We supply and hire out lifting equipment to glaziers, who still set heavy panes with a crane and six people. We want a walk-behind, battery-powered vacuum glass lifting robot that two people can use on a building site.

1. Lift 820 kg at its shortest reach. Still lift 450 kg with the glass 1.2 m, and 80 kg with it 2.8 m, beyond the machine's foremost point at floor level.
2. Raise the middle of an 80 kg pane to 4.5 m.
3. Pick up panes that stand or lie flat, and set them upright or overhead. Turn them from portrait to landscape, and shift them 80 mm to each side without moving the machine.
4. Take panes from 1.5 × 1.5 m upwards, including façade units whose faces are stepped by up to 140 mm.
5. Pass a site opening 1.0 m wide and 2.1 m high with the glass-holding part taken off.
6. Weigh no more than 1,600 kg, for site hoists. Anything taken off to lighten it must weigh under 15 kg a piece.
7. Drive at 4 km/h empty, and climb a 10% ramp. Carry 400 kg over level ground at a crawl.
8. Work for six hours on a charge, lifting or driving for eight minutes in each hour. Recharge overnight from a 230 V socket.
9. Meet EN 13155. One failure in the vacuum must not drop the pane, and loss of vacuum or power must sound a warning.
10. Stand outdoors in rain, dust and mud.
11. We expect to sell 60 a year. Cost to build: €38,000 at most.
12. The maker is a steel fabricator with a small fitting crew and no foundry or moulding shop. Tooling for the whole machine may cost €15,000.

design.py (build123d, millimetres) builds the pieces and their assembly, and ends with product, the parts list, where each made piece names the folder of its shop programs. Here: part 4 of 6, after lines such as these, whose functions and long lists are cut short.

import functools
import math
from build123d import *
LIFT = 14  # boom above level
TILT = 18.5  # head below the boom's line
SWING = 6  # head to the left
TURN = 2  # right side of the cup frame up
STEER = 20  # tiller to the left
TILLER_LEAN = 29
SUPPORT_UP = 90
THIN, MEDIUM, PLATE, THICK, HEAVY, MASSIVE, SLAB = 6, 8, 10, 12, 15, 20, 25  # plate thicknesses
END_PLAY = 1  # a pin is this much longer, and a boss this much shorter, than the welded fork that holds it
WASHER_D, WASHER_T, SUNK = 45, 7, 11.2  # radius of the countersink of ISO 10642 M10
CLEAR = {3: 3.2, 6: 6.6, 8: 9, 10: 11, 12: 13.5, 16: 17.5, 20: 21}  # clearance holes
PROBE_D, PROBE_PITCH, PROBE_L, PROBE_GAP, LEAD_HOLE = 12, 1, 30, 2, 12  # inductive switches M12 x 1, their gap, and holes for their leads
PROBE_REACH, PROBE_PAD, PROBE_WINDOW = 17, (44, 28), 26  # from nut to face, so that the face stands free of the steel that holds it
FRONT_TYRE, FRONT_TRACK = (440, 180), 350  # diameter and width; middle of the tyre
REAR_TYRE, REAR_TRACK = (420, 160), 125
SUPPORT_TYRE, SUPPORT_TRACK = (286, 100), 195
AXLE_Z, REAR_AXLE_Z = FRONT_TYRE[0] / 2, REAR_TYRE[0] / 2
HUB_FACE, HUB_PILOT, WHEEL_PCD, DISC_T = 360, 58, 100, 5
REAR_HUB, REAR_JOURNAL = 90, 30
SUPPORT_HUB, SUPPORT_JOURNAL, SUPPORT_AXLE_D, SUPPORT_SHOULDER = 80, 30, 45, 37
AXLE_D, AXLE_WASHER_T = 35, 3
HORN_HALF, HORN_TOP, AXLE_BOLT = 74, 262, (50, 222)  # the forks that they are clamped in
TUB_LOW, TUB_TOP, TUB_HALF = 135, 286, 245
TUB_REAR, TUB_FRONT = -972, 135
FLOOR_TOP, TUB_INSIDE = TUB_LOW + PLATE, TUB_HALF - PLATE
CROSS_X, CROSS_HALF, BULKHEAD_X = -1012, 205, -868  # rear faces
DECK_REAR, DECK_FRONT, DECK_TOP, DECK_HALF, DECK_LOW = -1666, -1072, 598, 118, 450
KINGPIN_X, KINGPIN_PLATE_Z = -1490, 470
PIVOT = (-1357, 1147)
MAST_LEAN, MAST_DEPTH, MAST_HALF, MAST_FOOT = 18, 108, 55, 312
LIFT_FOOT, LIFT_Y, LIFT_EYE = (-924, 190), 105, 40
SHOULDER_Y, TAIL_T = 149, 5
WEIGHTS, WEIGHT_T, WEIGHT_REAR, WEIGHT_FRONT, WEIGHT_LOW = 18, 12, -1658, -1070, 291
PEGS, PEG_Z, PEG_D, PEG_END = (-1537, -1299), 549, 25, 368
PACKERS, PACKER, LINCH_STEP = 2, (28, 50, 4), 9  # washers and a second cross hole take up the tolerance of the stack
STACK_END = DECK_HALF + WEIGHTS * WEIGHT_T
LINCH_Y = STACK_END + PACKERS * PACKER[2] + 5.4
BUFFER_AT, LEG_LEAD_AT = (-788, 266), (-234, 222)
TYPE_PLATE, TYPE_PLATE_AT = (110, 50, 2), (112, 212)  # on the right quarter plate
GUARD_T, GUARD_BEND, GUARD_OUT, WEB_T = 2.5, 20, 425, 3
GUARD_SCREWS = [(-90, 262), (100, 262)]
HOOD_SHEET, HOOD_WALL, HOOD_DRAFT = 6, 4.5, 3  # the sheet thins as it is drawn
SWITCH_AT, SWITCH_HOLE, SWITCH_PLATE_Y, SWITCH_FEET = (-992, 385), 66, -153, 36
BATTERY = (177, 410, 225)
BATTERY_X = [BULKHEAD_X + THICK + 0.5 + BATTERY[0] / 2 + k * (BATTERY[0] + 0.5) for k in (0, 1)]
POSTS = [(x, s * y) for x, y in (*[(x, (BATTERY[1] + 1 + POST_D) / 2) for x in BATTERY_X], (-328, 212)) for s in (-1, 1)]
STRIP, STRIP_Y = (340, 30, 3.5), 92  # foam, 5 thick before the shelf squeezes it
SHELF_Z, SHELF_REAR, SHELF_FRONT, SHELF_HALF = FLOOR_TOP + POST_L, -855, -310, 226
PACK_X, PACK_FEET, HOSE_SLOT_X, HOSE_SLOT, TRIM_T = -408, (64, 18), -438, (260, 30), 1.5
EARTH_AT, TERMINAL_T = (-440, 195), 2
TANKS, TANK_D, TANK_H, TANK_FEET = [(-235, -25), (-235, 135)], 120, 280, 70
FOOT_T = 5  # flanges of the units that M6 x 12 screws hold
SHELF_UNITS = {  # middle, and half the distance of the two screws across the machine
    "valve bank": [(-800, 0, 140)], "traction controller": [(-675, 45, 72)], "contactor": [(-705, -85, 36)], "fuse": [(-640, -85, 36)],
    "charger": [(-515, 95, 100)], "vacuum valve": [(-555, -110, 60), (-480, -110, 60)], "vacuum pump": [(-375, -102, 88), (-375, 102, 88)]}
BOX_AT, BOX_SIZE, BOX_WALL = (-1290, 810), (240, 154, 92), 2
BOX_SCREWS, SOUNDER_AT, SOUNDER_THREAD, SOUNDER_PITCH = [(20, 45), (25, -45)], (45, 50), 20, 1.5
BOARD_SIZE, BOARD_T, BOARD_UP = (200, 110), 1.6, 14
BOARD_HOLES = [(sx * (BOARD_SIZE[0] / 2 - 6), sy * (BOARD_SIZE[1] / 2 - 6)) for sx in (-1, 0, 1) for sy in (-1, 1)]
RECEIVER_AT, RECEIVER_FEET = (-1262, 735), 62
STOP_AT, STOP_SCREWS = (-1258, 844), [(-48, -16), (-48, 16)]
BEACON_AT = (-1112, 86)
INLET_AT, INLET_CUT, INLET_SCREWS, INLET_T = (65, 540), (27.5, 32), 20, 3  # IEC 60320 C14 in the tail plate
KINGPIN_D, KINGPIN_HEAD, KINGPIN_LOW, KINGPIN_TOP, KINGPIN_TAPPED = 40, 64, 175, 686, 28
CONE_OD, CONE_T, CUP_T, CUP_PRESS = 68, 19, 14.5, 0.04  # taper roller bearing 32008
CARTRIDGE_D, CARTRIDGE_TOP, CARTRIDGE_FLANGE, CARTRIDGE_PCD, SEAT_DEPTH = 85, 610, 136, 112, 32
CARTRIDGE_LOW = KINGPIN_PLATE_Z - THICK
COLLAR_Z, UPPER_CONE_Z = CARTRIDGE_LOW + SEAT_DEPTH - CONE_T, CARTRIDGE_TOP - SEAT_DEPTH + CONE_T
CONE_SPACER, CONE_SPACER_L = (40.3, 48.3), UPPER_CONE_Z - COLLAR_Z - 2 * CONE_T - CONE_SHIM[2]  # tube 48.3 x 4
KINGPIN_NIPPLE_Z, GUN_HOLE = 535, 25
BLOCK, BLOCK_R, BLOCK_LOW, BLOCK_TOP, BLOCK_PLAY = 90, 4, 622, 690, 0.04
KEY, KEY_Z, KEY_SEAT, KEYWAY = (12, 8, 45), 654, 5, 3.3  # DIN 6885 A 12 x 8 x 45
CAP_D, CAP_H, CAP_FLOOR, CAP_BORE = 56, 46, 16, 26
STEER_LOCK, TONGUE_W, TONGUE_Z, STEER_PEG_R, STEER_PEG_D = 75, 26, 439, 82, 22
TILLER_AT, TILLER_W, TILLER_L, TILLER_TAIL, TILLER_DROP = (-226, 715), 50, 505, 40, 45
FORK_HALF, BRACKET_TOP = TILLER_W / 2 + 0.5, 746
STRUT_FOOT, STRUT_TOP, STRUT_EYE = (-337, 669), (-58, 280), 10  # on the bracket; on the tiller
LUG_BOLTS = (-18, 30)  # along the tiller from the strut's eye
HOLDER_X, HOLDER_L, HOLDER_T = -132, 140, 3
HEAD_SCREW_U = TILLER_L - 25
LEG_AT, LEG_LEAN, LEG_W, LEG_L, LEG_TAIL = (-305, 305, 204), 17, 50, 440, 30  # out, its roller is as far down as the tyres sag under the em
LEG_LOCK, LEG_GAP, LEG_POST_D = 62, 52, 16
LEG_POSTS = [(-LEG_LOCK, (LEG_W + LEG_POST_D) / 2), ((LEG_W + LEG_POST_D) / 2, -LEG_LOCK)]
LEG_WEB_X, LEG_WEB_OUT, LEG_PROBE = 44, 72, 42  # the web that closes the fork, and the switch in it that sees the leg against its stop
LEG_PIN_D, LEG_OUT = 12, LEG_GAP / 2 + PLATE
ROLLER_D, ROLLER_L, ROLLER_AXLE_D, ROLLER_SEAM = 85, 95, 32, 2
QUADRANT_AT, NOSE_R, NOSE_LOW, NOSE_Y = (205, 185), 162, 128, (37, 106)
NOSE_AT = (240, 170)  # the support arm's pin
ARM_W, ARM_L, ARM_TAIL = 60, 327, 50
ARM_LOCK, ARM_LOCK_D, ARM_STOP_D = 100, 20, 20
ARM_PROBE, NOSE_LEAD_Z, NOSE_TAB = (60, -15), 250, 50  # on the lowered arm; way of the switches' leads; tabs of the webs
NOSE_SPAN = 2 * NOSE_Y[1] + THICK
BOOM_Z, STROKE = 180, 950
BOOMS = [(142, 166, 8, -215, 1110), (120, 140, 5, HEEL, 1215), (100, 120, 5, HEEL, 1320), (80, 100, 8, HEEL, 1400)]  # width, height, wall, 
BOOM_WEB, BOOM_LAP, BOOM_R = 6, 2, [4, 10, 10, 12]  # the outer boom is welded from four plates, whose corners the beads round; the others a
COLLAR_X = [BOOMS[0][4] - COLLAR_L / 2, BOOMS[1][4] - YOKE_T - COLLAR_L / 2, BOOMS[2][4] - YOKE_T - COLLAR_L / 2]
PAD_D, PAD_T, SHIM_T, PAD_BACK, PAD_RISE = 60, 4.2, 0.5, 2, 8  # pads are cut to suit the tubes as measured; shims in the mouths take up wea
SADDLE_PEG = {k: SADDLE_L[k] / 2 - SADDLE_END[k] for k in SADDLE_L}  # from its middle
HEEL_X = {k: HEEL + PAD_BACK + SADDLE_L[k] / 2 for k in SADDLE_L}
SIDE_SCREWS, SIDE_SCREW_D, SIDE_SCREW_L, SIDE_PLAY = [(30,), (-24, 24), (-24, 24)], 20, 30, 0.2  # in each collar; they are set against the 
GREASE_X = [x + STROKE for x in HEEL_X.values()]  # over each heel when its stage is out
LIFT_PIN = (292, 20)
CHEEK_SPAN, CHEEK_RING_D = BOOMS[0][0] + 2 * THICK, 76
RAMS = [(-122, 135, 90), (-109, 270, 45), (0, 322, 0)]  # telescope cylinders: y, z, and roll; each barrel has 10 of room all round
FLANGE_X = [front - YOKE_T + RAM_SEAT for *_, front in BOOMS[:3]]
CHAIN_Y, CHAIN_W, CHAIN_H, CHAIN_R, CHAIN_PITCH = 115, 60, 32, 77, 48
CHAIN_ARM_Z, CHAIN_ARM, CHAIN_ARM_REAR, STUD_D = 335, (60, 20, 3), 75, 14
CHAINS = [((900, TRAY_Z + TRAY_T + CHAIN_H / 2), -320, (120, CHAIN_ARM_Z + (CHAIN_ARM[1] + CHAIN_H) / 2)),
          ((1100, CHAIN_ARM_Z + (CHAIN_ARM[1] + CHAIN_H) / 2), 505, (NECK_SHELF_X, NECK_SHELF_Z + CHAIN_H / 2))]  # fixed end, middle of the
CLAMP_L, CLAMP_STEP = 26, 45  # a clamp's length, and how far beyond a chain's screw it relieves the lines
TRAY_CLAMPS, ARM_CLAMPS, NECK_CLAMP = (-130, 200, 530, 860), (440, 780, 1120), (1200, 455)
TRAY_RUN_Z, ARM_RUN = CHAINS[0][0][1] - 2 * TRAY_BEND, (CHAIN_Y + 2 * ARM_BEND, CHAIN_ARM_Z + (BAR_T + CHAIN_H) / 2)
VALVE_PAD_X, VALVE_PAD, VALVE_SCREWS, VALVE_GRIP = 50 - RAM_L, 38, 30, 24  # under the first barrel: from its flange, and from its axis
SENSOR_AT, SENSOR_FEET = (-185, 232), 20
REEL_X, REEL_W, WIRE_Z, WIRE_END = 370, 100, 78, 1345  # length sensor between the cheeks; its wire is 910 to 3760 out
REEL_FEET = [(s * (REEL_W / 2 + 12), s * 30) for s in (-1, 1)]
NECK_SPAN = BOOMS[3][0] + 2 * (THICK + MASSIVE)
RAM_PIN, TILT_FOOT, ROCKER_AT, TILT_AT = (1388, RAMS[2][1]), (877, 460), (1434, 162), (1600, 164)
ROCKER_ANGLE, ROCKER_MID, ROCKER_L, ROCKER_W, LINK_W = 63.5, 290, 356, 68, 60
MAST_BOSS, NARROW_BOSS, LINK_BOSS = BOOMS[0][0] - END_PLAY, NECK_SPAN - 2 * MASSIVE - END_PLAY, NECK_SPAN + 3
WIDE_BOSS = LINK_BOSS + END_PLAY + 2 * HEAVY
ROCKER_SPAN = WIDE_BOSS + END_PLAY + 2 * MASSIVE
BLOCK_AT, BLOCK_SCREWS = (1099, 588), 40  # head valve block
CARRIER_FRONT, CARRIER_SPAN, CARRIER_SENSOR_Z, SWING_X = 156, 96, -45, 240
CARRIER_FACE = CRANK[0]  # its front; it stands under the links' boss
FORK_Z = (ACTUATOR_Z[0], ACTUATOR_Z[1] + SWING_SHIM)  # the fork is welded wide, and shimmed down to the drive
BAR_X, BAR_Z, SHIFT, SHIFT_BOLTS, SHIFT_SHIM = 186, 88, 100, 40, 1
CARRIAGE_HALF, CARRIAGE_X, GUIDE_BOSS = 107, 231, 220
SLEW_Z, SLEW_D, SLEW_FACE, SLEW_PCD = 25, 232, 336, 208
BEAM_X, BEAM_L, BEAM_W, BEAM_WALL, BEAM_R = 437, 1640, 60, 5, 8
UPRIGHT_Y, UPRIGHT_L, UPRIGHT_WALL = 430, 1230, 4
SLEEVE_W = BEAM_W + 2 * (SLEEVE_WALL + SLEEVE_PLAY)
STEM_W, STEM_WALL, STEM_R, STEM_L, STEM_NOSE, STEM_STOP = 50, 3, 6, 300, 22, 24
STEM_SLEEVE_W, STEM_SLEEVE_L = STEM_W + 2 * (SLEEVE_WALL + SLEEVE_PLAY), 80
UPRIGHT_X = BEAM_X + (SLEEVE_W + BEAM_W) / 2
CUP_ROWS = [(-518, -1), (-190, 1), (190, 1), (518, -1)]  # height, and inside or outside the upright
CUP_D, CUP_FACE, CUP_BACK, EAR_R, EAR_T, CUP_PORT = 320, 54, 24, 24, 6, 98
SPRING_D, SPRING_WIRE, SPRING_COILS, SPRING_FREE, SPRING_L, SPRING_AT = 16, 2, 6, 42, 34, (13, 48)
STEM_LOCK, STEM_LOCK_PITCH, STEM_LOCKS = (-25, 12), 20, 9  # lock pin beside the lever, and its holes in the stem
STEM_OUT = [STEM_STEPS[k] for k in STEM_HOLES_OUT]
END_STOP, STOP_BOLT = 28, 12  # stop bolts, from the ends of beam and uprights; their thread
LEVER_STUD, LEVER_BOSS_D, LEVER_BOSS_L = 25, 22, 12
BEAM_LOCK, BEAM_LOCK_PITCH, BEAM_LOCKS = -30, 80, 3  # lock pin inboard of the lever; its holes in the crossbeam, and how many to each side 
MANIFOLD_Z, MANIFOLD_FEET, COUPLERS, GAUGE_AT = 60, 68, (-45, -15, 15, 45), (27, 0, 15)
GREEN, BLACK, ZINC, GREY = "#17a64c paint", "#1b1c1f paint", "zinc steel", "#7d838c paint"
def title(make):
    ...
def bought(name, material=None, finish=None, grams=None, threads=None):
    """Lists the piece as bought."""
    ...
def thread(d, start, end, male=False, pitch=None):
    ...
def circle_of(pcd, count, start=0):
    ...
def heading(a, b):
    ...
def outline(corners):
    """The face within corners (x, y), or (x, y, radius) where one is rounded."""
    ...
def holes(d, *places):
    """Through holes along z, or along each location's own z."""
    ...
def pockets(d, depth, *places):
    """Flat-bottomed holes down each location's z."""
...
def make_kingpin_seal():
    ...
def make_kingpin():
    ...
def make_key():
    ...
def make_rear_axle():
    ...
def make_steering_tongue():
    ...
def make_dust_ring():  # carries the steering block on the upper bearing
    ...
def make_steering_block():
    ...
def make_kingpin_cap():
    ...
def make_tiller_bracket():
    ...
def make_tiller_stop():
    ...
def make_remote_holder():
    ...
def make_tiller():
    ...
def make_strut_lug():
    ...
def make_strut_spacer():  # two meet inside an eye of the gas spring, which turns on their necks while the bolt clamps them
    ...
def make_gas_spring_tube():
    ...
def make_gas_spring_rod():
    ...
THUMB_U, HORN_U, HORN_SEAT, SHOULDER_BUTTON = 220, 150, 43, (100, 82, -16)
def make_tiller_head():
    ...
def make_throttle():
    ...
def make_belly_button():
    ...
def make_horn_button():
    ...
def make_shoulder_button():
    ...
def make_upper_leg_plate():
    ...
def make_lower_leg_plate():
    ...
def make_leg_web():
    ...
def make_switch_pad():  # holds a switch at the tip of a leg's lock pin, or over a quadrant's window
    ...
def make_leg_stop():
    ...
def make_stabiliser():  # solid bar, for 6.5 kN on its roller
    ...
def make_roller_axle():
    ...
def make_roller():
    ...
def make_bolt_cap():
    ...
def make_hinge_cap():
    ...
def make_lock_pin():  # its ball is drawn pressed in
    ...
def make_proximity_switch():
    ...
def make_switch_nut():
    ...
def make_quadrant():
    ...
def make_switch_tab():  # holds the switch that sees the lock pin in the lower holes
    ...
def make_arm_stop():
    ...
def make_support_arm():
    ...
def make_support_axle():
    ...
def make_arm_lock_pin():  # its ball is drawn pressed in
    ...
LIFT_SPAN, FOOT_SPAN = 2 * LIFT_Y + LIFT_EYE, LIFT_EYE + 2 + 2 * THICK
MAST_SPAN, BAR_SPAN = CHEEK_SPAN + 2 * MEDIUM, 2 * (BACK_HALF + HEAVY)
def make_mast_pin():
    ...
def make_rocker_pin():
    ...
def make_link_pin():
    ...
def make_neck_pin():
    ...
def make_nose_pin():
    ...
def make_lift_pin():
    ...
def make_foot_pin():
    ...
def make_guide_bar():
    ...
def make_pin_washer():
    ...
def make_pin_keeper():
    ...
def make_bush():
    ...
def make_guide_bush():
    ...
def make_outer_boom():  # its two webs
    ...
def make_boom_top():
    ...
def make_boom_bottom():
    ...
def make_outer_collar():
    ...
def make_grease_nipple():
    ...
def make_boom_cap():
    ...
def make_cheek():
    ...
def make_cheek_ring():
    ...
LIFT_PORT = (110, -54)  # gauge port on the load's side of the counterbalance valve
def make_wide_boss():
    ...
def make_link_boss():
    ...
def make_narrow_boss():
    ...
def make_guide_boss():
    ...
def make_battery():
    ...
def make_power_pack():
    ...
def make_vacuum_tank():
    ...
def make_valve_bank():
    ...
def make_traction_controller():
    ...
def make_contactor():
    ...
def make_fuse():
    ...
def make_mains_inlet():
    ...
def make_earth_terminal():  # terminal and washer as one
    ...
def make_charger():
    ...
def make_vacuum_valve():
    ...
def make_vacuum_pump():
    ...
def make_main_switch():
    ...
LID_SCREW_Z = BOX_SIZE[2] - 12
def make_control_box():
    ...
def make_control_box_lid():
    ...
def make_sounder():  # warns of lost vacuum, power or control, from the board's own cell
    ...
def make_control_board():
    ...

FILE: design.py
@bought("radio remote receiver 24 V, CAN, with stop relays and a latching two-button release relay", "PC", "black plastic", 550)
def make_radio_receiver():
    with BuildPart() as unit:
        block((-15, 15), (-RECEIVER_FEET - 9, RECEIVER_FEET + 9), (0, FOOT_T))
        with BuildSketch():
            RectangleRounded(80, 104, 8)
        extrude(amount=55)
        holes(CLEAR[6], (0, -RECEIVER_FEET), (0, RECEIVER_FEET))
    return unit.part


@bought("radio remote transmitter with its own battery: two joysticks for the six axes, stop button, suction button and two-button release", "PC", "black plastic", 900)
def make_radio_transmitter():  # the operator wears it; between lifts it lies in the holder
    with BuildPart() as unit:
        with BuildSketch():
            RectangleRounded(110, 136, 18)
        extrude(amount=34)
        fillet(unit.edges().group_by(Axis.Z)[-1], 6)
        for s in SIDES:
            rod(26, (12, s * 36, 34), (12, s * 36, 40))
            rod(10, (12, s * 36, 40), (12, s * 36, 60))  # joystick
            rod(12, (-32, s * 46, 34), (-32, s * 46, 37))  # release
        rod(12, (22, 0, 34), (22, 0, 37))  # suction
        rod(26, (-26, 0, 34), (-26, 0, 48))  # stop
    return unit.part


STOP_STATION = "emergency stop button in a flanged box, 40 mm head, 2 NC, 24 V 6 A"


@bought(STOP_STATION, "PC", "black plastic", 170)
def make_stop_station():
    with BuildPart() as box:
        block((-34, 34), (-27, 27), (0, 68))
        fillet(box.edges().filter_by(Axis.Y), 6)
        block((-58, -20), (-25, 25), (0, FOOT_T))
        holes(CLEAR[6], *STOP_SCREWS)
    return box.part


@bought(STOP_STATION, "PC", "red plastic", 35)
def make_stop_button():
    with BuildPart() as button:
        turn([(0, 0), (15, 0), (15, 14), (11, 14), (11, 26), (20, 28), (20, 42, 7), (0, 44)])
    return button.part


@bought("amber beacon with sounder 24 V 3 W, M8 stud", "PC", "#f08a24 plastic", 160, [thread(8, (0, 0, 0), (0, 0, -MEDIUM), True)])
def make_beacon():
    with BuildPart() as beacon:
        turn([(0, -MEDIUM), (4, -MEDIUM), (4, 0), (28, 0), (28, 16), (26, 16), (25, 56, 8), (0, 56)])
    return beacon.part


@bought("double counterbalance valve, flanged, with O-rings, G1/4, 250 bar", "steel", ZINC, 1700)
def make_holding_valve():  # it sits on the first barrel, and only steel leads on from there to all three cylinders
    screws = [(s * VALVE_SCREWS, 0) for s in SIDES]
    with BuildPart() as valve:
        block((-48, 48), (-26, 26), (-42, 0))
        for x in (-14, 14):
            rod(22, (x, -26, -21), (x, -42, -21))  # cartridges
        for y in (-14, 14):
            rod(17, (-76, y, -24), (-48, y, -24))  # fittings
        holes(CLEAR[8], *screws)
        pockets(14, 20, *[(x, y, -VALVE_GRIP) for x, y in screws])
    return valve.part


@bought("inclinometer 24 V, CAN", "aluminium", "aluminium", 260)
def make_angle_sensor():
    with BuildPart() as sensor:
        block((-SENSOR_FEET - 9, SENSOR_FEET + 9), (-14, 14), (0, FOOT_T))
        block((-12, 12), (-18, 84), (0, 24))
        holes(CLEAR[6], (-SENSOR_FEET, 0), (SENSOR_FEET, 0))
    return sensor.part


@bought("draw-wire length sensor, 5 m, 24 V, CAN", "aluminium", "black plastic", 750)
def make_length_sensor():
    wire = WIRE_Z - BOOM_Z + BOOMS[0][1] / 2
    with BuildPart() as sensor:
        with BuildSketch():
            RectangleRounded(REEL_W, REEL_W, 12)
        extrude(amount=-44)
        for x, y in REEL_FEET:
            block((0, x + math.copysign(9, x)), (y - 9, y + 9), (-FOOT_T, 0))
        rod(14, (REEL_W / 2, 0, wire), (REEL_W / 2 + 16, 0, wire))
        holes(CLEAR[6], *REEL_FEET)
    return sensor.part


@bought("selector valve block, four ways, 24 V 20 W, CAN drivers, 250 bar", "aluminium", "aluminium", 2300,
        [thread(8, (s * BLOCK_SCREWS, NECK_SPAN / 2, 0), (s * BLOCK_SCREWS, NECK_SPAN / 2 - 14, 0)) for s in SIDES])
def make_head_valve_block():
    with BuildPart() as valve:
        block((-77, 77), (-32, NECK_SPAN / 2), (-20, 20))
        turn_x([(-77, 0), (-77, 9), (-100, 9), (-100, 13), (-128, 13, 3), (-128, 0)])  # coil
        for x in (-58, 58):
            rod(20, (x, 0, 20), (x, 0, 44))
        rod(22, (77, 0, 0), (100, 0, 0))
        pockets(8, 14, *[facing((s * BLOCK_SCREWS, NECK_SPAN / 2, 0), (0, 1, 0)) for s in SIDES])
    return valve.part


# ================================================================ screws and nuts
FLATS = {8: 13, 10: 16, 12: 18, 16: 24, 20: 30}


def hexagon(flats, low, high, mode=Mode.ADD):
    extrude(Pos(0, 0, low) * outline(circle_of(flats / math.cos(math.pi / 6), 6)), high - low, mode=mode)


def shank(d, length):
    return [(0, -length), (d / 2 - 0.6, -length), (d / 2, 0.6 - length)]


def cap_screw(d, length):
    with BuildPart() as screw:
        head = {6: 5, 8: 6.5, 10: 8, 12: 9, 16: 12}[d]
        turn([*shank(d, length), (d / 2, 0), (head, 0), (head, 0.9 * d), (head - 0.1 * d, d), (0, d)])
        hexagon({6: 5, 8: 6, 10: 8, 12: 10, 16: 14}[d], 0.45 * d, d, Mode.SUBTRACT)
    return screw.part


def button_screw(d, length):
    with BuildPart() as screw:
        turn([*shank(d, length), (d / 2, 0), (0.875 * d, 0), (0.875 * d, 0.2 * d), (0.62 * d, 0.45 * d), (0.4 * d, 0.55 * d), (0, 0.55 * d)])
        hexagon({3: 2, 6: 4, 8: 5}[d], 0.2 * d, d, Mode.SUBTRACT)
    return screw.part


def hexagon_bolt(d, length):
    with BuildPart() as bolt:
        turn([*shank(d, length), (d / 2, 0), (0, 0)])
        hexagon(FLATS[d], 0, {8: 5.3, 10: 6.4, 12: 7.5, 16: 10}[d])
    return bolt.part


def lock_nut(d):
    high = {8: 6.8, 12: 10.8, 16: 14.8, 20: 18}[d]
    with BuildPart() as nut:
        hexagon(FLATS[d], 0, high)
        turn([(0, high), (0.47 * FLATS[d], high), (0.4 * FLATS[d], high + 0.3 * d), (0, high + 0.3 * d)])
        holes(d, (0, 0))
    return nut.part


def plain_washer(bore, d, t):
    with BuildPart() as washer:
        turn([(bore / 2, 0), (d / 2, 0), (d / 2, t), (bore / 2, t)])
    return washer.part


def part_threaded(d, length):
    return [thread(d, (0, 0, 2 * d + 6 - length), (0, 0, -length), True)]


@bought("ISO10642 M10x25", finish="blackened steel")
def make_pin_screw_thread_lock():
    with BuildPart() as screw:
        turn([*shank(10, 25), (5, -6.2), (11.2, 0), (0, 0)])
        hexagon(6, -4.4, 0, Mode.SUBTRACT)
    return screw.part


@bought("ISO4762 M10x25")
def make_mounting_screw_thread_lock():
    return cap_screw(10, 25)


@bought("ISO4762 M6x40")
def make_clamp_screw_thread_lock():
    return cap_screw(6, 40)


@bought("ISO4762 M8x35")
def make_valve_screw_thread_lock():
    return cap_screw(8, 35)


@bought("ISO4017 M12x80", finish="blackened steel")
def make_beam_stop():
    return hexagon_bolt(STOP_BOLT, 80)


@bought("ISO4017 M12x70", finish="blackened steel")
def make_stem_stop():
    return hexagon_bolt(STOP_BOLT, 70)


@bought("ISO7040 M12", finish="blackened steel")
def make_stop_nut():
    return lock_nut(STOP_BOLT)


@bought("ISO4762 M12x30")
def make_flange_screw_thread_lock():
    return cap_screw(12, 30)


@bought("ISO4762 M12x45")
def make_axle_screw_thread_lock():
    return cap_screw(12, 45)


@bought("ISO4762 M10x35")
def make_rod_screw_thread_lock():
    return cap_screw(10, 35)


@bought("ISO4017 M12x35")
def make_yoke_bolt_thread_lock():
    return hexagon_bolt(12, 35)


@bought("ISO4017 M12x20")
def make_wheel_bolt_thread_lock():
    return hexagon_bolt(12, 20)


@bought("ISO4762 M16x40")
def make_kingpin_screw_thread_lock():
    return cap_screw(16, 40)


@bought("ISO7380 M8x16")
def make_button_screw_thread_lock():
    return button_screw(8, 16)


@bought("ISO7380 M6x12")
def make_unit_screw():
    return button_screw(6, 12)


@bought("ISO10642 M3x8")
def make_inlet_screw():
    with BuildPart() as screw:
        turn([*shank(3, 8), (1.5, -1.86), (3.36, 0), (0, 0)])
        hexagon(2, -1.1, 0, Mode.SUBTRACT)
    return screw.part


@bought("ISO7380 M3x8")
def make_board_screw():
    return button_screw(3, 8)


@bought("hexagon bolt ISO4014 M16x95, 8.8", "steel", "blackened steel", 180, part_threaded(16, 95))
def make_hinge_bolt():
    return hexagon_bolt(16, 95)


@bought("hexagon bolt ISO4014 M16x110, 10.9", "steel", "blackened steel", 205, part_threaded(16, 110))
def make_leg_bolt():  # both jaws bear on its plain shank
    return hexagon_bolt(16, 110)


@bought("hexagon bolt ISO4014 M12x80, 8.8", "steel", ZINC, 85, part_threaded(12, 80))
def make_cup_bolt():
    return hexagon_bolt(12, 80)


@bought("hexagon bolt ISO4014 M8x80, 8.8", "steel", ZINC, 36, part_threaded(8, 80))
def make_long_strut_bolt():
    return hexagon_bolt(8, 80)


@bought("hexagon bolt ISO4014 M8x70, 8.8", "steel", ZINC, 32, part_threaded(8, 70))
def make_short_strut_bolt():
    return hexagon_bolt(8, 70)


@bought("ISO7040 M8")
def make_strut_nut():
    return lock_nut(8)


@bought("ISO7040 M12")
def make_cup_nut():
    return lock_nut(12)


@bought("ISO7040 M16")
def make_hinge_nut():
    return lock_nut(16)


@bought("ISO7040 M20")
def make_rod_nut():
    return lock_nut(20)


@bought("large washer ISO7093 M12, 13 x 37 x 3", "steel", ZINC, 22)
def make_axle_washer():
    return plain_washer(13, 37, AXLE_WASHER_T)


@bought("large washer ISO7093 M6, 6.4 x 18 x 1.6", "steel", ZINC, 3)
def make_hood_washer():
    return plain_washer(6.4, 18, 1.6)


@bought("plain washer ISO7089 M27, 28 x 50 x 4", "steel", ZINC, 42)
def make_packing_washer():
    return plain_washer(*PACKER)


@bought("shim ring 10 x 16 x 1, steel, DIN 988", "steel", "steel", 1)
def make_rod_shim():
    return plain_washer(10.1, 16, SHIFT_SHIM)


# ================================================================ frames of the links, as the machine stands
STEERING = Pos(KINGPIN_X, 0, 0) * Rot(0, 0, -STEER)
TILLER = STEERING * link_at(TILLER_AT, 90 + TILLER_LEAN)
HANDLE = TILLER * Pos(TILLER_L, 0, 0)
LEGS = [Pos(LEG_AT[0], s * LEG_AT[1], LEG_AT[2]) * Rot(-s * LEG_LEAN, 0, 0) for s in SIDES]
FORKS = [LEGS[0], LEGS[1] * Rot(180, 0, 0)]  # +y toward the flank
ROLLERS = [fork * facing((-LEG_L, 0, 0), (-1, 0, 0)) for fork in FORKS]
SUPPORT = link_at(NOSE_AT, SUPPORT_UP)
NOSE_PROBES = [(facing((ARM_PROBE_AT[0], ARM_W / 2 + PROBE_GAP, ARM_PROBE_AT[1]), (0, 1, 0), (1, 0, 0)), PROBE_REACH),  # face, and how far behind it the nut is: they see the lowered arm
               (Pos(LOCK_DOWN[0], NOSE_LEAD_Y, PROBE_TAB_Z - PROBE_REACH), PROBE_REACH)]  # and its lock pin
FLANK_LEADS = [facing((LEG_LEAD_AT[0], s * TUB_HALF, LEG_LEAD_AT[1]), (0, s, 0)) for s in SIDES]
NOSE_LEADS = [facing((x, NOSE_LEAD_Y, NOSE_LEAD_Z), (s, 0, 0)) for s, x in ((1, TUB_FRONT), (-1, HORN_HALF))]
LEG_PROBES = [(fork * crosswise(LEG_W / 2 + PROBE_GAP, -LEG_PROBE), LEG_WEB_X + MEDIUM - LEG_W / 2 - PROBE_GAP) for fork in FORKS]
LEG_PIN_PROBES = [(fork * crosswise(LEG_PIN_D / 2 + PROBE_GAP, -LEG_LOCK, s * (LEG_OUT + PROBE_PAD[1] / 2)), PROBE_REACH) for s, fork in zip(SIDES, FORKS)]
QUARTERS = [Pos(TUB_REAR, s * QUARTER_START[1]) * Rot(0, 0, s * QUARTER_ANGLE) for s in SIDES]
BUFFERS = [facing((BUFFER_AT[0], s * TUB_HALF, BUFFER_AT[1]), (0, s, 0)) for s in SIDES]
FRONT_HUBS = [facing((0, s * FRONT_TRACK, AXLE_Z), (0, s, 0), (1, 0, 0)) for s in SIDES]
REAR_HUBS = [STEERING * facing((0, s * REAR_TRACK, REAR_AXLE_Z), (0, s, 0), (1, 0, 0)) for s in SIDES]
SUPPORT_HUBS = [SUPPORT * facing((ARM_L, s * SUPPORT_TRACK, 0), (0, s, 0), (1, 0, 0)) for s in SIDES]
CONTROLS = lengthwise(-MAST_HALF, *BOX_AT)
RECEIVER, STOP = (facing((x, MAST_HALF, z), (0, 1, 0), (1, 0, 0)) for x, z in (RECEIVER_AT, STOP_AT))
SWITCH = lengthwise(SWITCH_PLATE_Y - THIN / 2, *SWITCH_AT)
INLET = facing((DECK_REAR, *INLET_AT), (-1, 0, 0), (0, -1, 0))
RACES = [facing((KINGPIN_X, 0, CARTRIDGE_LOW + SEAT_DEPTH), (0, 0, -1)), Pos(KINGPIN_X, 0, CARTRIDGE_TOP - SEAT_DEPTH)]
STRUT_ANGLE, LIFT_ANGLE = heading(STRUT_END, STRUT_FOOT), heading(LIFT_FOOT, LIFT_TOP)
BOOM = link_at(PIVOT, LIFT)
TUBE = BOOM * Pos(0, 0, BOOM_Z)
LIFT_RAMS = [link_at(LIFT_FOOT, LIFT_ANGLE, s * LIFT_Y) for s in SIDES]
FLANGES = [BOOM * Pos(x, y, z) * Rot(roll, 0, 0) for x, (y, z, roll) in zip(FLANGE_X, RAMS)]
HOLDING_VALVE = BOOM * Pos(FLANGE_X[0] + VALVE_PAD_X, RAMS[0][0], RAMS[0][1] - VALVE_PAD)
CHAIN_ENDS = [BOOM * Pos(x, CHAIN_Y, z - CHAIN_H / 2) for chain in CHAINS for x, z in chain[::2]]
END_CLAMPS = [place * Pos(CLAMP_STEP, 0, 0) * Rot(0, 0, 180 * (k // 2)) for k, place in enumerate(CHAIN_ENDS)]  # the turn between the chains swaps left and right
POST_CLAMPS = [BOOM * facing((x, CHAIN_Y, TRAY_RUN_Z + CHAIN_H / 2), (0, 0, -1), (-1, 0, 0)) for x in TRAY_CLAMPS]
BAR_CLAMPS = [BOOM * Pos(x, ARM_RUN[0], ARM_RUN[1] - CHAIN_H / 2) for x in ARM_CLAMPS]
LAST_CLAMP = BOOM * facing((NECK_CLAMP[0], NECK_SPAN / 2 + CHAIN_ARM[1], NECK_CLAMP[1]), (0, 1, 0), (1, 0, 0))
PRESSURE_SENSORS = [ram * facing((LIFT_PORT[0], 0, LIFT_PORT[1]), (-1, 0, 0), (0, 1, 0)) for ram in LIFT_RAMS]
ROCKER = BOOM * link_at(ROCKER_AT, ROCKER_ANGLE)
LINK = BOOM * link_at(LINK_TOP, heading(LINK_TOP, LINK_END))
TILT_CYLINDER = BOOM * link_at(TILT_FOOT, heading(TILT_FOOT, ROCKER_TOP))
HEAD = BOOM * link_at(TILT_AT, -TILT)
FORK = HEAD * Pos(SWING_X, 0, 0)
YOKE = FORK * Rot(0, 0, SWING)
HEAD_SENSOR = HEAD * facing((CARRIER_FACE - PLATE, 0, CARRIER_SENSOR_Z), (-1, 0, 0), (0, -1, 0))
CARRIAGE = YOKE * Pos(0, 0, SLEW_Z)
CUP_FRAME = CARRIAGE * Rot(-TURN, 0, 0)
CROSSBEAM = CUP_FRAME * Pos(BEAM_X, 0, 0) * Rot(0, 0, 90)
BEAM_SLEEVES = [CROSSBEAM * Pos(s * UPRIGHT_Y, 0, 0) * Rot(0, 0, 90 - 90 * s) for s in SIDES]  # x outward
BEAM_PINS = [place * Pos(BEAM_LOCK, 0, SLEEVE_W / 2) * Rot(0, 0, 90) for place in BEAM_SLEEVES]
UPRIGHTS = [CUP_FRAME * facing((UPRIGHT_X, s * UPRIGHT_Y, 0), (0, s, 0), (0, 0, 1)) for s in SIDES]
UPRIGHT_SLEEVES = [CUP_FRAME * facing((UPRIGHT_X, s * UPRIGHT_Y, z), (0, -s * side, 0), (0, 0, 1)) for s in SIDES for z, side in CUP_ROWS]
STEM_SLEEVES = [CUP_FRAME * Pos(UPRIGHT_X, s * (UPRIGHT_Y + side * (SLEEVE_W + STEM_SLEEVE_W) / 2), z) for s in SIDES for z, side in CUP_ROWS]
CUPS = [place * Pos(out - UPRIGHT_X, 0, 0) for place, out in zip(STEM_SLEEVES, STEM_OUT)]
CUP_PLATES = [cup * Rot(180 * (z < 0), 0, 0) for cup, (z, _) in zip(CUPS, CUP_ROWS * 2)]  # ports toward the crossbeam
CUP_VALVES = [plate * facing((CUP_BACK + 4, 0, -CUP_PORT), (-1, 0, 0), (0, 0, 1)) for plate in CUP_PLATES]
SPRING_PLACES = [(cup, y * SPRING_AT[0], z * SPRING_AT[1]) for cup in CUPS for z in SIDES for y in SIDES]
STEM_PINS = [place * Pos(*STEM_LOCK, STEM_SLEEVE_W / 2) for place in STEM_SLEEVES]
MANIFOLDS = [CUP_FRAME * Pos(BEAM_X + BEAM_W / 2 + THIN, 0, s * MANIFOLD_Z) for s in SIDES]


def pair(name):
    return [f"right {name}", f"left {name}"]


STAGES = ["boom", "first stage", "second stage", "third stage"]
CHAIN_BODIES = [STAGES[k] for k in (0, 2, 2, 3)]
CLAMPS, CLAMP_BODIES = [*END_CLAMPS, *POST_CLAMPS, *BAR_CLAMPS, LAST_CLAMP], [*CHAIN_BODIES, *[STAGES[0]] * len(POST_CLAMPS), *[STAGES[2]] * len(BAR_CLAMPS), STAGES[3]]
ARMS, STEMS, STEM_LOCK_PINS, CUP_BODIES = ([f"{name} {k + 1}" for k in range(len(CUPS))] for name in ("cup arm", "stem", "stem lock", "cup"))
PINS = {  # piece, body, place, width over the lugs
    "mast": (make_mast_pin, "boom", BOOM * lengthwise(0), MAST_SPAN),
    "rocker foot": (make_rocker_pin, "rocker", ROCKER * lengthwise(0), ROCKER_SPAN),
    "link top": (make_rocker_pin, "rocker", ROCKER * lengthwise(0, ROCKER_MID), ROCKER_SPAN),
    "rocker top": (make_rocker_pin, "rocker", ROCKER * lengthwise(0, ROCKER_L), ROCKER_SPAN),
    "link end": (make_link_pin, "link", LINK * lengthwise(0, LINK_L), WIDE_BOSS),
    "tilt foot": (make_neck_pin, "third stage", BOOM * lengthwise(0, *TILT_FOOT), NECK_SPAN),
    "tilt": (make_neck_pin, "third stage", HEAD * lengthwise(0), NECK_SPAN),
    "top rod": (make_neck_pin, "third stage", BOOM * lengthwise(0, *RAM_PIN), NECK_SPAN),
    "nose": (make_nose_pin, "frame", SUPPORT * lengthwise(0), NOSE_SPAN),
    "lift": (make_lift_pin, "boom", BOOM * lengthwise(0, *LIFT_PIN), LIFT_SPAN),
    "right foot": (make_foot_pin, "frame", lengthwise(-LIFT_Y, *LIFT_FOOT), FOOT_SPAN),
    "left foot": (make_foot_pin, "frame", facing((LIFT_FOOT[0], LIFT_Y, LIFT_FOOT[1]), (0, 1, 0)), FOOT_SPAN),
    "lower bar": (make_guide_bar, "yoke", YOKE * lengthwise(0, BAR_X, -BAR_Z), BAR_SPAN),
    "upper bar": (make_guide_bar, "yoke", YOKE * lengthwise(0, BAR_X, BAR_Z), BAR_SPAN)}
KEPT = ("rocker foot", "link top")  # these pins have winged keepers in place of washers
BOSSES = {  # piece, body, length; each lies round the pin of the same name
    "mast": (make_mast_boss, "frame", MAST_BOSS), "rocker foot": (make_wide_boss, "third stage", WIDE_BOSS), "link top": (make_wide_boss, "link", WIDE_BOSS),
    "link end": (make_link_boss, "head", LINK_BOSS), "tilt": (make_narrow_boss, "head", NARROW_BOSS),
    "lower bar": (make_guide_boss, "carriage", GUIDE_BOSS), "upper bar": (make_guide_boss, "carriage", GUIDE_BOSS)}
COPIES = {}  # name: piece, body, use, place


def copies(make, body, *places, use=None):
    """Copies of a piece at their places. The body is one for all, or a list that they are shared among."""
    piece, bodies = title(make), [body] if isinstance(body, str) else body
    before = sum(entry[0] == piece for entry in COPIES.values())
    for k, place in enumerate(places):
        COPIES[f"{piece}-{before + k + 1}"] = (piece, bodies[k * len(bodies) // len(places)], use, place)
    return [place * make() for place in places]


def ends(place, span):
    """Both ends of a span along a place's z, each looking outward."""
    return [place * facing((0, 0, s * span / 2), (0, 0, s), (1, 0, 0)) for s in (1, -1)]


def raised(places, by):
    return [place * Pos(0, 0, by) for place in places]


def pins(make):
    return [copy for use, (piece, body, place, _) in PINS.items() if piece is make for copy in copies(make, body, place, use=use)]


def retainer(use):
    """What holds a pin at each end, and its thickness."""
    return (make_pin_keeper, MEDIUM) if use in KEPT else (make_pin_washer, WASHER_T)


def retainers(make):
    return [copy for use, (_, body, place, span) in PINS.items() if retainer(use)[0] is make for copy in copies(make, body, *ends(place, span + END_PLAY), use=use)]


def pin_screws(make):
    return [copy for use, (_, body, place, span) in PINS.items() for copy in copies(make, body, *ends(place, span + END_PLAY + 2 * retainer(use)[1]), use=use)]


def bosses(make):
    return [copy for use, (piece, body, _) in BOSSES.items() if piece is make for copy in copies(make, body, PINS[use][2], use=use)]


def bush_of(use):
    return make_guide_bush if BOSSES[use][0] in (make_guide_boss, make_mast_boss) else make_bush


def bushes(make):
    return [copy for use, (_, body, length) in BOSSES.items() if bush_of(use) is make for copy in copies(make, body, *ends(PINS[use][2], length), use=use)]


def plates(frame, span, thickness):
    """Two plates that stand along the machine, span wide over both."""
    return [frame * lengthwise(s * (span - thickness) / 2) for s in SIDES]


def halves(k):
    """The right and the left half of collar k."""
    return [TUBE * Pos(COLLAR_X[k], 0, 0) * Rot(0, 0, 90 - 90 * s) for s in SIDES]


def at_heel(k):
    return [TUBE * place for place in heel_pegs(k)]


def in_mouth(k):
    """The roof and the floor of the mouth of stage k, each looking inward."""
    _, h, wall, *_ = BOOMS[k]
    return [TUBE * place * Rot(180, 0, 0) for place in above_and_below(h - 2 * wall, COLLAR_X[k] - SADDLE_PEG[k + 1], 0)]

def saddles(make, k):
    """Two ride on the heel of stage k, and two lie on shims in the mouth that it slides in."""
    heel = [TUBE * place * Rot(0, 180, 0) for place in above_and_below(BOOMS[k][1] + 2 * PAD_T, HEEL_X[k], 0)]
    return copies(make, STAGES[k], *heel, use="heel") + copies(make, STAGES[k - 1], *raised(in_mouth(k - 1), SHIM_T), use="mouth")


def at_side_screws(make, widths):
    """A copy at each side screw of the three collars; a collar's copies stand its width apart."""
    return [copy for k, w in enumerate(widths) for copy in copies(make, STAGES[k], *[TUBE * place for place in beside(w, COLLAR_X[k], *SIDE_SCREWS[k])])]


def at_nuts(probes, by=0):
    """Where the nuts of switches sit, or so much further out."""
    return [face * Pos(0, 0, reach + by) for face, reach in probes]


def on_shelf(unit):
    return [Pos(x, y, SHELF_Z + THIN) for x, y, _ in SHELF_UNITS[unit]]


def lever_on(place, tube_w, angle):
    """A clamping lever whose tip bears on the tube in a sleeve."""
    return place * Pos(0, 0, tube_w / 2 + LEVER_STUD) * Rot(0, 0, angle)


def tube_ends(place, length):
    return [place * facing((s * length / 2, 0, 0), (s, 0, 0), (0, 1, 0)) for s in SIDES]


def end_stops(place, length):
    return [place * Pos(s * (length / 2 - END_STOP), 0, BEAM_W / 2) * Rot(0, 0, 30) for s in SIDES]


def far_side(places, w):
    """Where bolts come out of a tube of width w."""
    return [place * Pos(0, 0, -w) * Rot(180, 0, 0) for place in places]


BEAM_STOPS, BEAM_STOP_BODIES = [stop for place, length in ((CROSSBEAM, BEAM_L), *[(upright, UPRIGHT_L) for upright in UPRIGHTS]) for stop in end_stops(place, length)], ["cup frame", *pair("upright")]
STEM_STOPS = [cup * Pos(STEM_STOP - STEM_L, 0, STEM_W / 2) * Rot(0, 0, 30) for cup in CUPS]
STEM_CLAMPS = [place * Rot(180, 0, 0) for place in STEM_SLEEVES]

FORK_FACES = [(s, z + s * MASSIVE) for s, z in zip(SIDES, FORK_Z)]
UNDER_BOOM, HUB_OUT, FORK_OUT = BOOM_Z - BOOMS[0][1] / 2, HUB_FACE - FRONT_TRACK, FORK_HALF + MEDIUM
ROLLER_END, LUG_OUT = MEDIUM + ROLLER_L + 1, TILLER_W / 2 + THIN

if __name__ == "__main__":
    assembly = Compound(children=[
        # chassis weldment
        *copies(make_floor, "frame", level(FLOOR_TOP - THIN / 2)),  # Floor
        *copies(make_flank, "frame", *plates(Pos(), 2 * TUB_HALF, PLATE)),  # Flank
        *copies(make_quarter_plate, "frame", *[place * lengthwise(-s * THIN / 2) for s, place in zip(SIDES, QUARTERS)]),  # Quarter plate
        *copies(make_type_plate, "frame", QUARTERS[0] * facing((TYPE_PLATE_AT[0], THIN, TYPE_PLATE_AT[1]), (0, 1, 0), (1, 0, 0))),  # Type plate
        *copies(make_nose_plate, "frame", crosswise(TUB_FRONT - THICK / 2)),  # Nose plate
        *copies(make_nose_web, "frame", *[lengthwise(s * y, 0, NOSE_WEB_Z) for s in SIDES for y in NOSE_Y]),  # Nose web
        *copies(make_nose_back, "frame", crosswise(HORN_HALF + THIN / 2)),  # Nose back
        *copies(make_nose_top, "frame", level(TUB_TOP - THIN / 2)),  # Nose top
        *copies(make_axle_horn, "frame", *[Rot(0, 0, 90 + 90 * s) * lengthwise(SLAB / 2 - TUB_INSIDE) for s in SIDES]),  # Axle horn
        *copies(make_bulkhead, "frame", crosswise(BULKHEAD_X + THICK / 2, 0, (FLOOR_TOP + TUB_TOP) / 2)),  # Bulkhead
        *copies(make_cross_member, "frame", crosswise(LEG_AT[0])),  # Cross member
        *copies(make_cross_plate, "frame", crosswise(CROSS_X + THICK / 2)),  # Cross plate
        *copies(make_shoulder_plate, "frame", *[level(TUB_TOP - PLATE / 2) * Rot(90 - 90 * s, 0, 0) for s in SIDES]),  # Shoulder plate
        *copies(make_lift_lug, "frame", *[lug for s in SIDES for lug in plates(Pos(0, s * LIFT_Y), FOOT_SPAN, THICK)]),  # Lift lug
        *copies(make_rail, "frame", *plates(Pos(), 2 * DECK_HALF, THICK)),  # Rail
        *copies(make_deck, "frame", level(DECK_TOP - MEDIUM / 2)),  # Deck
        *copies(make_tail_plate, "frame", crosswise(DECK_REAR + TAIL_T / 2)),  # Tail plate
        *copies(make_kingpin_plate, "frame", level(KINGPIN_PLATE_Z + PLATE / 2)),  # Kingpin plate
        *copies(make_steering_peg, "frame", *[Pos(x, y, TONGUE_Z - 7) for x, y in STEER_PEGS]),  # Steering peg
        *copies(make_mast_seat, "frame", level(MAST_FOOT - HEAVY / 2)),  # Mast seat
        *copies(make_mast_plate, "frame", *plates(Pos(), 2 * MAST_HALF, PLATE)),  # Mast plate
        *copies(make_mast_front, "frame", link_at(mast_edge(MAST_FOOT + 1.3, THIN), 90 + MAST_LEAN)),  # Mast front
        *copies(make_mast_back, "frame", link_at(mast_edge(MAST_FOOT + 1.3, MAST_DEPTH - THIN), 90 + MAST_LEAN)),  # Mast back
        *bosses(make_mast_boss),  # Mast boss
        *copies(make_weight_peg, "frame", *[facing((x, s * (DECK_HALF - THICK), PEG_Z), (0, s, 0), (1, 0, 0)) for s in SIDES for x in PEGS]),  # Weight peg
        *copies(make_shelf_post, "frame", *[Pos(x, y, FLOOR_TOP) for x, y in POSTS]),  # Shelf post
        *copies(make_battery_stop, "frame", crosswise(BATTERY_X[1] + (BATTERY[0] + 1 + THIN) / 2, 0, FLOOR_TOP + 15)),  # Battery stop
        *copies(make_switch_plate, "frame", lengthwise(SWITCH_PLATE_Y)),  # Switch plate
        *copies(make_hood_tab, "frame", *raised(HOOD_HOLES, -HOOD_WALL - THIN / 2)),  # Hood tab
        *copies(make_quadrant, "frame", *[lengthwise(s * y) for s in SIDES for y in NOSE_Y]),  # Quadrant
        *copies(make_arm_stop, "frame", lengthwise(0, *ARM_STOP)),  # Arm stop
        *copies(make_switch_tab, "frame", *at_nuts(NOSE_PROBES[1:], -THIN / 2)),  # Switch tab
        *copies(make_upper_leg_plate, "frame", *[fork * level(-s * (LEG_GAP + PLATE) / 2) for s, fork in zip(SIDES, FORKS)]),  # Upper leg plate
        *copies(make_lower_leg_plate, "frame", *[fork * level(s * (LEG_GAP + PLATE) / 2) for s, fork in zip(SIDES, FORKS)]),  # Lower leg plate
        *copies(make_leg_stop, "frame", *[fork * Pos(*post) for fork in FORKS for post in LEG_POSTS]),  # Leg stop
        *copies(make_leg_web, "frame", *[leg * facing((LEG_WEB_X + MEDIUM / 2, 0, 0), (-s, 0, 0), (0, -s, 0)) for s, leg in zip(SIDES, LEGS)]),  # Leg web
        *copies(make_switch_pad, "frame", *at_nuts(LEG_PIN_PROBES + NOSE_PROBES[:1], -THIN / 2)),  # Switch pad
        # covers and weights
        *copies(make_hood, "frame", Pos()),  # Hood
        *copies(make_hood_washer, "frame", *HOOD_HOLES),  # Hood washer
        *copies(make_unit_screw, "frame", *raised(HOOD_HOLES, 1.6), use="hood"),  # Unit screw
        *copies(make_mudguard, "frame", *[lengthwise(s * (TUB_HALF + GUARD_OUT) / 2) for s in SIDES]),  # Mudguard
        *copies(make_mudguard_web, "frame", *plates(Pos(), 2 * (TUB_HALF + WEB_T), WEB_T)),  # Mudguard web
        *copies(make_button_screw_thread_lock, "frame", *[facing((x, s * (TUB_HALF + WEB_T), z), (0, s, 0)) for s in SIDES for x, z in GUARD_SCREWS], use="mudguard"),  # Button screw, thread lock
        *copies(make_counterweight, "frame", *[lengthwise(s * (DECK_HALF + (k + 0.5) * WEIGHT_T)) for s in SIDES for k in range(WEIGHTS)]),  # Counterweight
        *copies(make_packing_washer, "frame", *[facing((x, s * (STACK_END + k * PACKER[2]), PEG_Z + (PEG_D - PACKER[0]) / 2), (0, s, 0)) for k in range(PACKERS) for s in SIDES for x in PEGS]),  # Packing washer
        *copies(make_linch_pin, "frame", *[Pos(x, s * LINCH_Y, PEG_Z + PEG_D / 2) * Rot(0, 0, 90 - 90 * s) for s in SIDES for x in PEGS]),  # Linch pin
        *copies(make_flank_buffer, "frame", *BUFFERS),  # Flank buffer
        *copies(make_unit_screw, "frame", *raised(BUFFERS, FOOT_T), use="buffers"),  # Unit screw
        # under the hood
        *copies(make_battery, "frame", *[Pos(x, 0, FLOOR_TOP) * Rot(0, 0, 180 * k) for k, x in enumerate(BATTERY_X)]),  # Battery
        *copies(make_power_pack, "frame", Pos(PACK_X, 0, FLOOR_TOP)),  # Power pack
        *copies(make_vacuum_tank, "frame", *[Pos(x, y, FLOOR_TOP) for x, y in TANKS]),  # Vacuum tank
        *copies(make_unit_screw, "frame", *[Pos(x, y, FLOOR_TOP + FOOT_T) for x, y in FLOOR_SCREWS + TANK_SCREWS], use="floor"),  # Unit screw
        *copies(make_shelf, "frame", level(SHELF_Z + THIN / 2)),  # Shelf
        *copies(make_battery_strip, "frame", *[level(SHELF_Z - STRIP[2] / 2, sum(BATTERY_X) / 2, s * STRIP_Y) for s in SIDES]),  # Battery strip
        *copies(make_button_screw_thread_lock, "frame", *[Pos(x, y, SHELF_Z + THIN) for x, y in POSTS], use="shelf"),  # Button screw, thread lock
        *copies(make_valve_bank, "frame", *on_shelf("valve bank")),  # Valve bank
        *copies(make_traction_controller, "frame", *on_shelf("traction controller")),  # Traction controller
        *copies(make_contactor, "frame", *on_shelf("contactor")),  # Contactor
        *copies(make_fuse, "frame", *on_shelf("fuse")),  # Fuse
        *copies(make_charger, "frame", *on_shelf("charger")),  # Charger
        *copies(make_vacuum_valve, "frame", *on_shelf("vacuum valve")),  # Vacuum valve
        *copies(make_vacuum_pump, "frame", *on_shelf("vacuum pump")),  # Vacuum pump
        *copies(make_unit_screw, "frame", *[Pos(x, y, SHELF_Z + THIN + FOOT_T) for x, y in UNIT_SCREWS], use="shelf"),  # Unit screw
        *copies(make_edge_trim, "frame", level(SHELF_Z + THIN / 2, HOSE_SLOT_X)),  # Edge trim
        *copies(make_earth_terminal, "frame", Pos(*EARTH_AT, SHELF_Z + THIN)),  # Earth terminal
        *copies(make_unit_screw, "frame", Pos(*EARTH_AT, SHELF_Z + THIN + TERMINAL_T), use="shelf"),  # Unit screw
        *copies(make_mains_inlet, "frame", INLET),  # Mains inlet
        *copies(make_inlet_screw, "frame", *[INLET * Pos(s * INLET_SCREWS, 0, INLET_T) for s in SIDES]),  # Inlet screw
        *copies(make_main_switch, "frame", SWITCH),  # Main switch
        *copies(make_unit_screw, "frame", *[SWITCH * Pos(0, s * SWITCH_FEET, FOOT_T) for s in SIDES], use="switch"),  # Unit screw
        # on the mast
        *copies(make_control_box, "frame", CONTROLS),  # Control box
        *copies(make_sounder, "frame", CONTROLS * lengthwise(-BOX_SIZE[1] / 2, *SOUNDER_AT)),  # Sounder
        *copies(make_control_board, "frame", CONTROLS * Pos(0, 0, BOARD_UP)),  # Control board
        *copies(make_board_screw, "frame", *[CONTROLS * Pos(x, y, BOARD_UP + BOARD_T) for x, y in BOARD_HOLES]),  # Board screw
        *copies(make_control_box_lid, "frame", CONTROLS),  # Control box lid
        *copies(make_unit_screw, "frame", *ends(CONTROLS * crosswise(0, 0, LID_SCREW_Z), BOX_SIZE[0] + 2 * BOX_WALL), use="lid"),  # Unit screw
        *copies(make_radio_receiver, "frame", RECEIVER),  # Radio receiver
        *copies(make_stop_station, "frame", STOP),  # Stop station
        *copies(make_stop_button, "frame", STOP * facing((0, -27, 34), (0, -1, 0))),  # Stop button
        *copies(make_unit_screw, "frame", *[lengthwise(-MAST_HALF - FOOT_T, x, z) for x, z in RIGHT_MAST_SCREWS], use="mast"),  # Unit screw
        *copies(make_unit_screw, "frame", *[facing((x, MAST_HALF + FOOT_T, z), (0, 1, 0)) for x, z in LEFT_MAST_SCREWS], use="mast"),  # Unit screw
        *copies(make_beacon, "frame", Pos(*BEACON_AT, DECK_TOP)),  # Beacon
        # front axle
        *copies(make_transaxle, "frame", Pos(0, 0, AXLE_Z)),  # Transaxle
        *copies(make_axle_cap, "frame", *[lengthwise(s * AXLE_BOLT[1]) for s in SIDES]),  # Axle cap
        *copies(make_axle_screw_thread_lock, "frame", *[Pos(t * AXLE_BOLT[0], s * AXLE_BOLT[1], TUB_TOP) for s in SIDES for t in SIDES]),  # Axle screw, thread lock
        *copies(make_half_shaft, pair("wheel"), *raised(FRONT_HUBS, HUB_OUT)),  # Half shaft
        *copies(make_front_rim, pair("wheel"), *FRONT_HUBS),  # Front rim
        *copies(make_front_tyre, pair("wheel"), *FRONT_HUBS),  # Front tyre
        *copies(make_wheel_bolt_thread_lock, pair("wheel"), *[hub * Pos(x, y, HUB_OUT + DISC_T) for hub in FRONT_HUBS for x, y in WHEEL_BOLTS], use="front"),  # Wheel bolt, thread lock
        # steering
        *copies(make_cartridge, "frame", Pos(KINGPIN_X, 0, CARTRIDGE_LOW)),  # Cartridge
        *copies(make_mounting_screw_thread_lock, "frame", *[facing((KINGPIN_X + x, y, CARTRIDGE_LOW), (0, 0, -1)) for x, y in CARTRIDGE_SCREWS], use="cartridge"),  # Mounting screw, thread lock
        *copies(make_bearing_cup, "frame", *RACES),  # Bearing cup
        *copies(make_bearing_cone, "steering", *RACES),  # Bearing cone
        *copies(make_cone_spacer, "steering", Pos(KINGPIN_X, 0, COLLAR_Z + CONE_T)),  # Cone spacer
        *copies(make_cone_shim, "steering", Pos(KINGPIN_X, 0, COLLAR_Z + CONE_T + CONE_SPACER_L)),  # Cone shim
        *copies(make_kingpin_seal, "frame", *raised(RACES, SEAT_DEPTH)),  # Kingpin seal
        *copies(make_grease_nipple, "frame", facing((KINGPIN_X - CARTRIDGE_D / 2, 0, KINGPIN_NIPPLE_Z), (-1, 0, 0))),  # Grease nipple
        *copies(make_kingpin, "steering", STEERING * Pos(0, 0, KINGPIN_LOW)),  # Kingpin
        *copies(make_rear_axle, "steering", STEERING * lengthwise(0, 0, REAR_AXLE_Z)),  # Rear axle
        *copies(make_steering_tongue, "steering", STEERING * level(TONGUE_Z)),  # Steering tongue
        *copies(make_dust_ring, "steering", STEERING * Pos(0, 0, UPPER_CONE_Z)),  # Dust ring
        *copies(make_key, "steering", STEERING * crosswise(KINGPIN_D / 2 - KEY_SEAT, 0, KEY_Z)),  # Key
        *copies(make_steering_block, "steering", STEERING * Pos(0, 0, BLOCK_LOW)),  # Steering block
        *copies(make_kingpin_cap, "steering", STEERING * Pos(0, 0, BLOCK_TOP)),  # Kingpin cap
        *copies(make_kingpin_screw_thread_lock, "steering", STEERING * Pos(0, 0, BLOCK_TOP + CAP_FLOOR)),  # Kingpin screw, thread lock
        *copies(make_tiller_bracket, "steering", *plates(STEERING, 2 * FORK_OUT, MEDIUM)),  # Tiller bracket
        *copies(make_tiller_stop, "steering", *[STEERING * lengthwise(0, *stop) for stop in TILLER_STOPS]),  # Tiller stop
        *copies(make_remote_holder, "steering", STEERING * crosswise(HOLDER_X, 0, BRACKET_TOP)),  # Remote holder
        *copies(make_radio_transmitter, "steering", STEERING * Pos(HOLDER_X, 0, BRACKET_TOP + HOLDER_T)),  # Radio transmitter
        *copies(make_rear_bearings, "steering", *REAR_HUBS),  # Rear bearings
        *copies(make_rear_rim, pair("rear wheel"), *REAR_HUBS),  # Rear rim
        *copies(make_rear_tyre, pair("rear wheel"), *REAR_HUBS),  # Rear tyre
        *copies(make_axle_washer, "steering", *raised(REAR_HUBS, REAR_HUB / 2), use="rear"),  # Axle washer
        *copies(make_wheel_bolt_thread_lock, "steering", *raised(REAR_HUBS, REAR_HUB / 2 + AXLE_WASHER_T), use="rear"),  # Wheel bolt, thread lock
        # tiller
        *copies(make_tiller, "tiller", TILLER),  # Tiller
        *copies(make_strut_lug, "tiller", TILLER * lengthwise(THIN / 2 - LUG_OUT, STRUT_TOP[1])),  # Strut lug
        *copies(make_short_strut_bolt, "tiller", *[TILLER * lengthwise(-LUG_OUT, STRUT_TOP[1] + u) for u in LUG_BOLTS], use="lug"),  # Short strut bolt
        *copies(make_strut_nut, "tiller", *[TILLER * facing((STRUT_TOP[1] + u, TILLER_W / 2, 0), (0, 1, 0)) for u in LUG_BOLTS], use="lug"),  # Strut nut
        *copies(make_hinge_bolt, "steering", TILLER * lengthwise(-FORK_OUT), use="tiller"),  # Hinge bolt
        *copies(make_hinge_nut, "steering", TILLER * facing((0, FORK_OUT, 0), (0, 1, 0)), use="tiller"),  # Hinge nut
        *copies(make_gas_spring_tube, "strut tube", STEERING * link_at(STRUT_END, STRUT_ANGLE)),  # Gas spring tube
        *copies(make_gas_spring_rod, "strut rod", STEERING * link_at(STRUT_FOOT, STRUT_ANGLE)),  # Gas spring rod
        *copies(make_strut_spacer, "steering", *ends(STEERING * lengthwise(0, *STRUT_FOOT), 0)),  # Strut spacer
        *copies(make_strut_spacer, "tiller", *ends(STEERING * lengthwise(FORK_HALF - TILLER_W / 2, *STRUT_END), 0)),  # Strut spacer
        *copies(make_long_strut_bolt, "steering", STEERING * lengthwise(-FORK_OUT, *STRUT_FOOT)),  # Long strut bolt
        *copies(make_short_strut_bolt, "tiller", STEERING * lengthwise(-LUG_OUT, *STRUT_END), use="eyes"),  # Short strut bolt
        *copies(make_strut_nut, "steering", STEERING * facing((STRUT_FOOT[0], FORK_OUT, STRUT_FOOT[1]), (0, 1, 0)), use="eyes"),  # Strut nut
        *copies(make_strut_nut, "tiller", STEERING * facing((STRUT_END[0], 2 * FORK_HALF - TILLER_W / 2, STRUT_END[1]), (0, 1, 0)), use="eyes"),  # Strut nut
        *copies(make_tiller_head, "tiller", HANDLE),  # Tiller head
        *copies(make_throttle, "tiller", *ends(HANDLE * lengthwise(0, THUMB_U), 104)),  # Throttle
        *copies(make_belly_button, "tiller", HANDLE * Pos(255, 0, 0)),  # Belly button
        *copies(make_horn_button, "tiller", HANDLE * facing((HORN_U, 0, -HORN_SEAT), (0, 0, -1), (1, 0, 0))),  # Horn button
        *copies(make_shoulder_button, "tiller", *[HANDLE * facing((SHOULDER_BUTTON[0], s * SHOULDER_BUTTON[1], SHOULDER_BUTTON[2]), (0, 0, -1), (1, 0, 0)) for s in SIDES]),  # Shoulder button
        *copies(make_button_screw_thread_lock, "tiller", *ends(TILLER * lengthwise(0, HEAD_SCREW_U), TILLER_W), use="tiller"),  # Button screw, thread lock
        # stabilisers
        *copies(make_stabiliser, pair("stabiliser"), *FORKS),  # Stabiliser
        *copies(make_roller_axle, pair("stabiliser"), *ROLLERS),  # Roller axle
        *copies(make_roller, pair("roller"), *raised(ROLLERS, MEDIUM + 0.5)),  # Roller
        *copies(make_axle_washer, pair("stabiliser"), *raised(ROLLERS, ROLLER_END), use="roller"),  # Axle washer
        *copies(make_wheel_bolt_thread_lock, pair("stabiliser"), *raised(ROLLERS, ROLLER_END + AXLE_WASHER_T), use="roller"),  # Wheel bolt, thread lock
        *copies(make_bolt_cap, pair("stabiliser"), *raised(ROLLERS, ROLLER_END + AXLE_WASHER_T)),  # Bolt cap
        *copies(make_leg_bolt, "frame", *raised(LEGS, LEG_OUT)),  # Leg bolt
        *copies(make_hinge_cap, "frame", *raised(LEGS, LEG_OUT)),  # Hinge cap
        *copies(make_hinge_nut, "frame", *[leg * facing((0, 0, -LEG_OUT), (0, 0, -1)) for leg in LEGS], use="legs"),  # Hinge nut
        *copies(make_lock_pin, pair("leg lock"), *[leg * Pos(-LEG_LOCK, 0, LEG_OUT) for leg in LEGS], use="legs"),  # Lock pin
        *copies(make_proximity_switch, "frame", *[face for face, _ in LEG_PROBES + LEG_PIN_PROBES], use="legs"),  # Proximity switch
        *copies(make_switch_nut, "frame", *at_nuts(LEG_PROBES + LEG_PIN_PROBES), use="legs"),  # Switch nut
        # support arm
        *copies(make_support_arm, "support arm", SUPPORT),  # Support arm
        *copies(make_support_axle, "support arm", SUPPORT * lengthwise(0, ARM_L)),  # Support axle
        *copies(make_support_bearings, "support arm", *SUPPORT_HUBS),  # Support bearings
        *copies(make_support_rim, pair("support wheel"), *SUPPORT_HUBS),  # Support rim
        *copies(make_support_tyre, pair("support wheel"), *SUPPORT_HUBS),  # Support tyre
        *copies(make_axle_washer, "support arm", *raised(SUPPORT_HUBS, SUPPORT_HUB / 2), use="support"),  # Axle washer
        *copies(make_wheel_bolt_thread_lock, "support arm", *raised(SUPPORT_HUBS, SUPPORT_HUB / 2 + AXLE_WASHER_T), use="support"),  # Wheel bolt, thread lock
        *copies(make_arm_lock_pin, "arm lock", SUPPORT * lengthwise(-NOSE_SPAN / 2, ARM_LOCK)),  # Arm lock pin
        *copies(make_proximity_switch, "frame", *[face for face, _ in NOSE_PROBES], use="nose"),  # Proximity switch
        *copies(make_switch_nut, "frame", *at_nuts(NOSE_PROBES), use="nose"),  # Switch nut
        *copies(make_cable_bush, "frame", *FLANK_LEADS, *NOSE_LEADS),  # Cable bush
        # outer boom
        *copies(make_outer_boom, "boom", *plates(TUBE, BOOMS[0][0], BOOM_WEB)),  # Outer boom
        *copies(make_boom_top, "boom", TUBE * level((BOOMS[0][1] - BOOMS[0][2]) / 2)),  # Boom top
        *copies(make_boom_bottom, "boom", TUBE * level((BOOMS[0][2] - BOOMS[0][1]) / 2)),  # Boom bottom
        *copies(make_outer_collar, "boom", *halves(0)),  # Outer collar
        *copies(make_grease_nipple, "boom", TUBE * Pos(GREASE_X[0], 0, BOOMS[0][1] / 2)),  # Grease nipple
        *copies(make_boom_cap, "boom", TUBE * crosswise(BOOMS[0][3] - THIN / 2)),  # Boom cap
        *copies(make_cheek, "boom", *plates(BOOM, CHEEK_SPAN, THICK)),  # Cheek
        *copies(make_cheek_ring, "boom", *ends(BOOM * lengthwise(0), CHEEK_SPAN)),  # Cheek ring
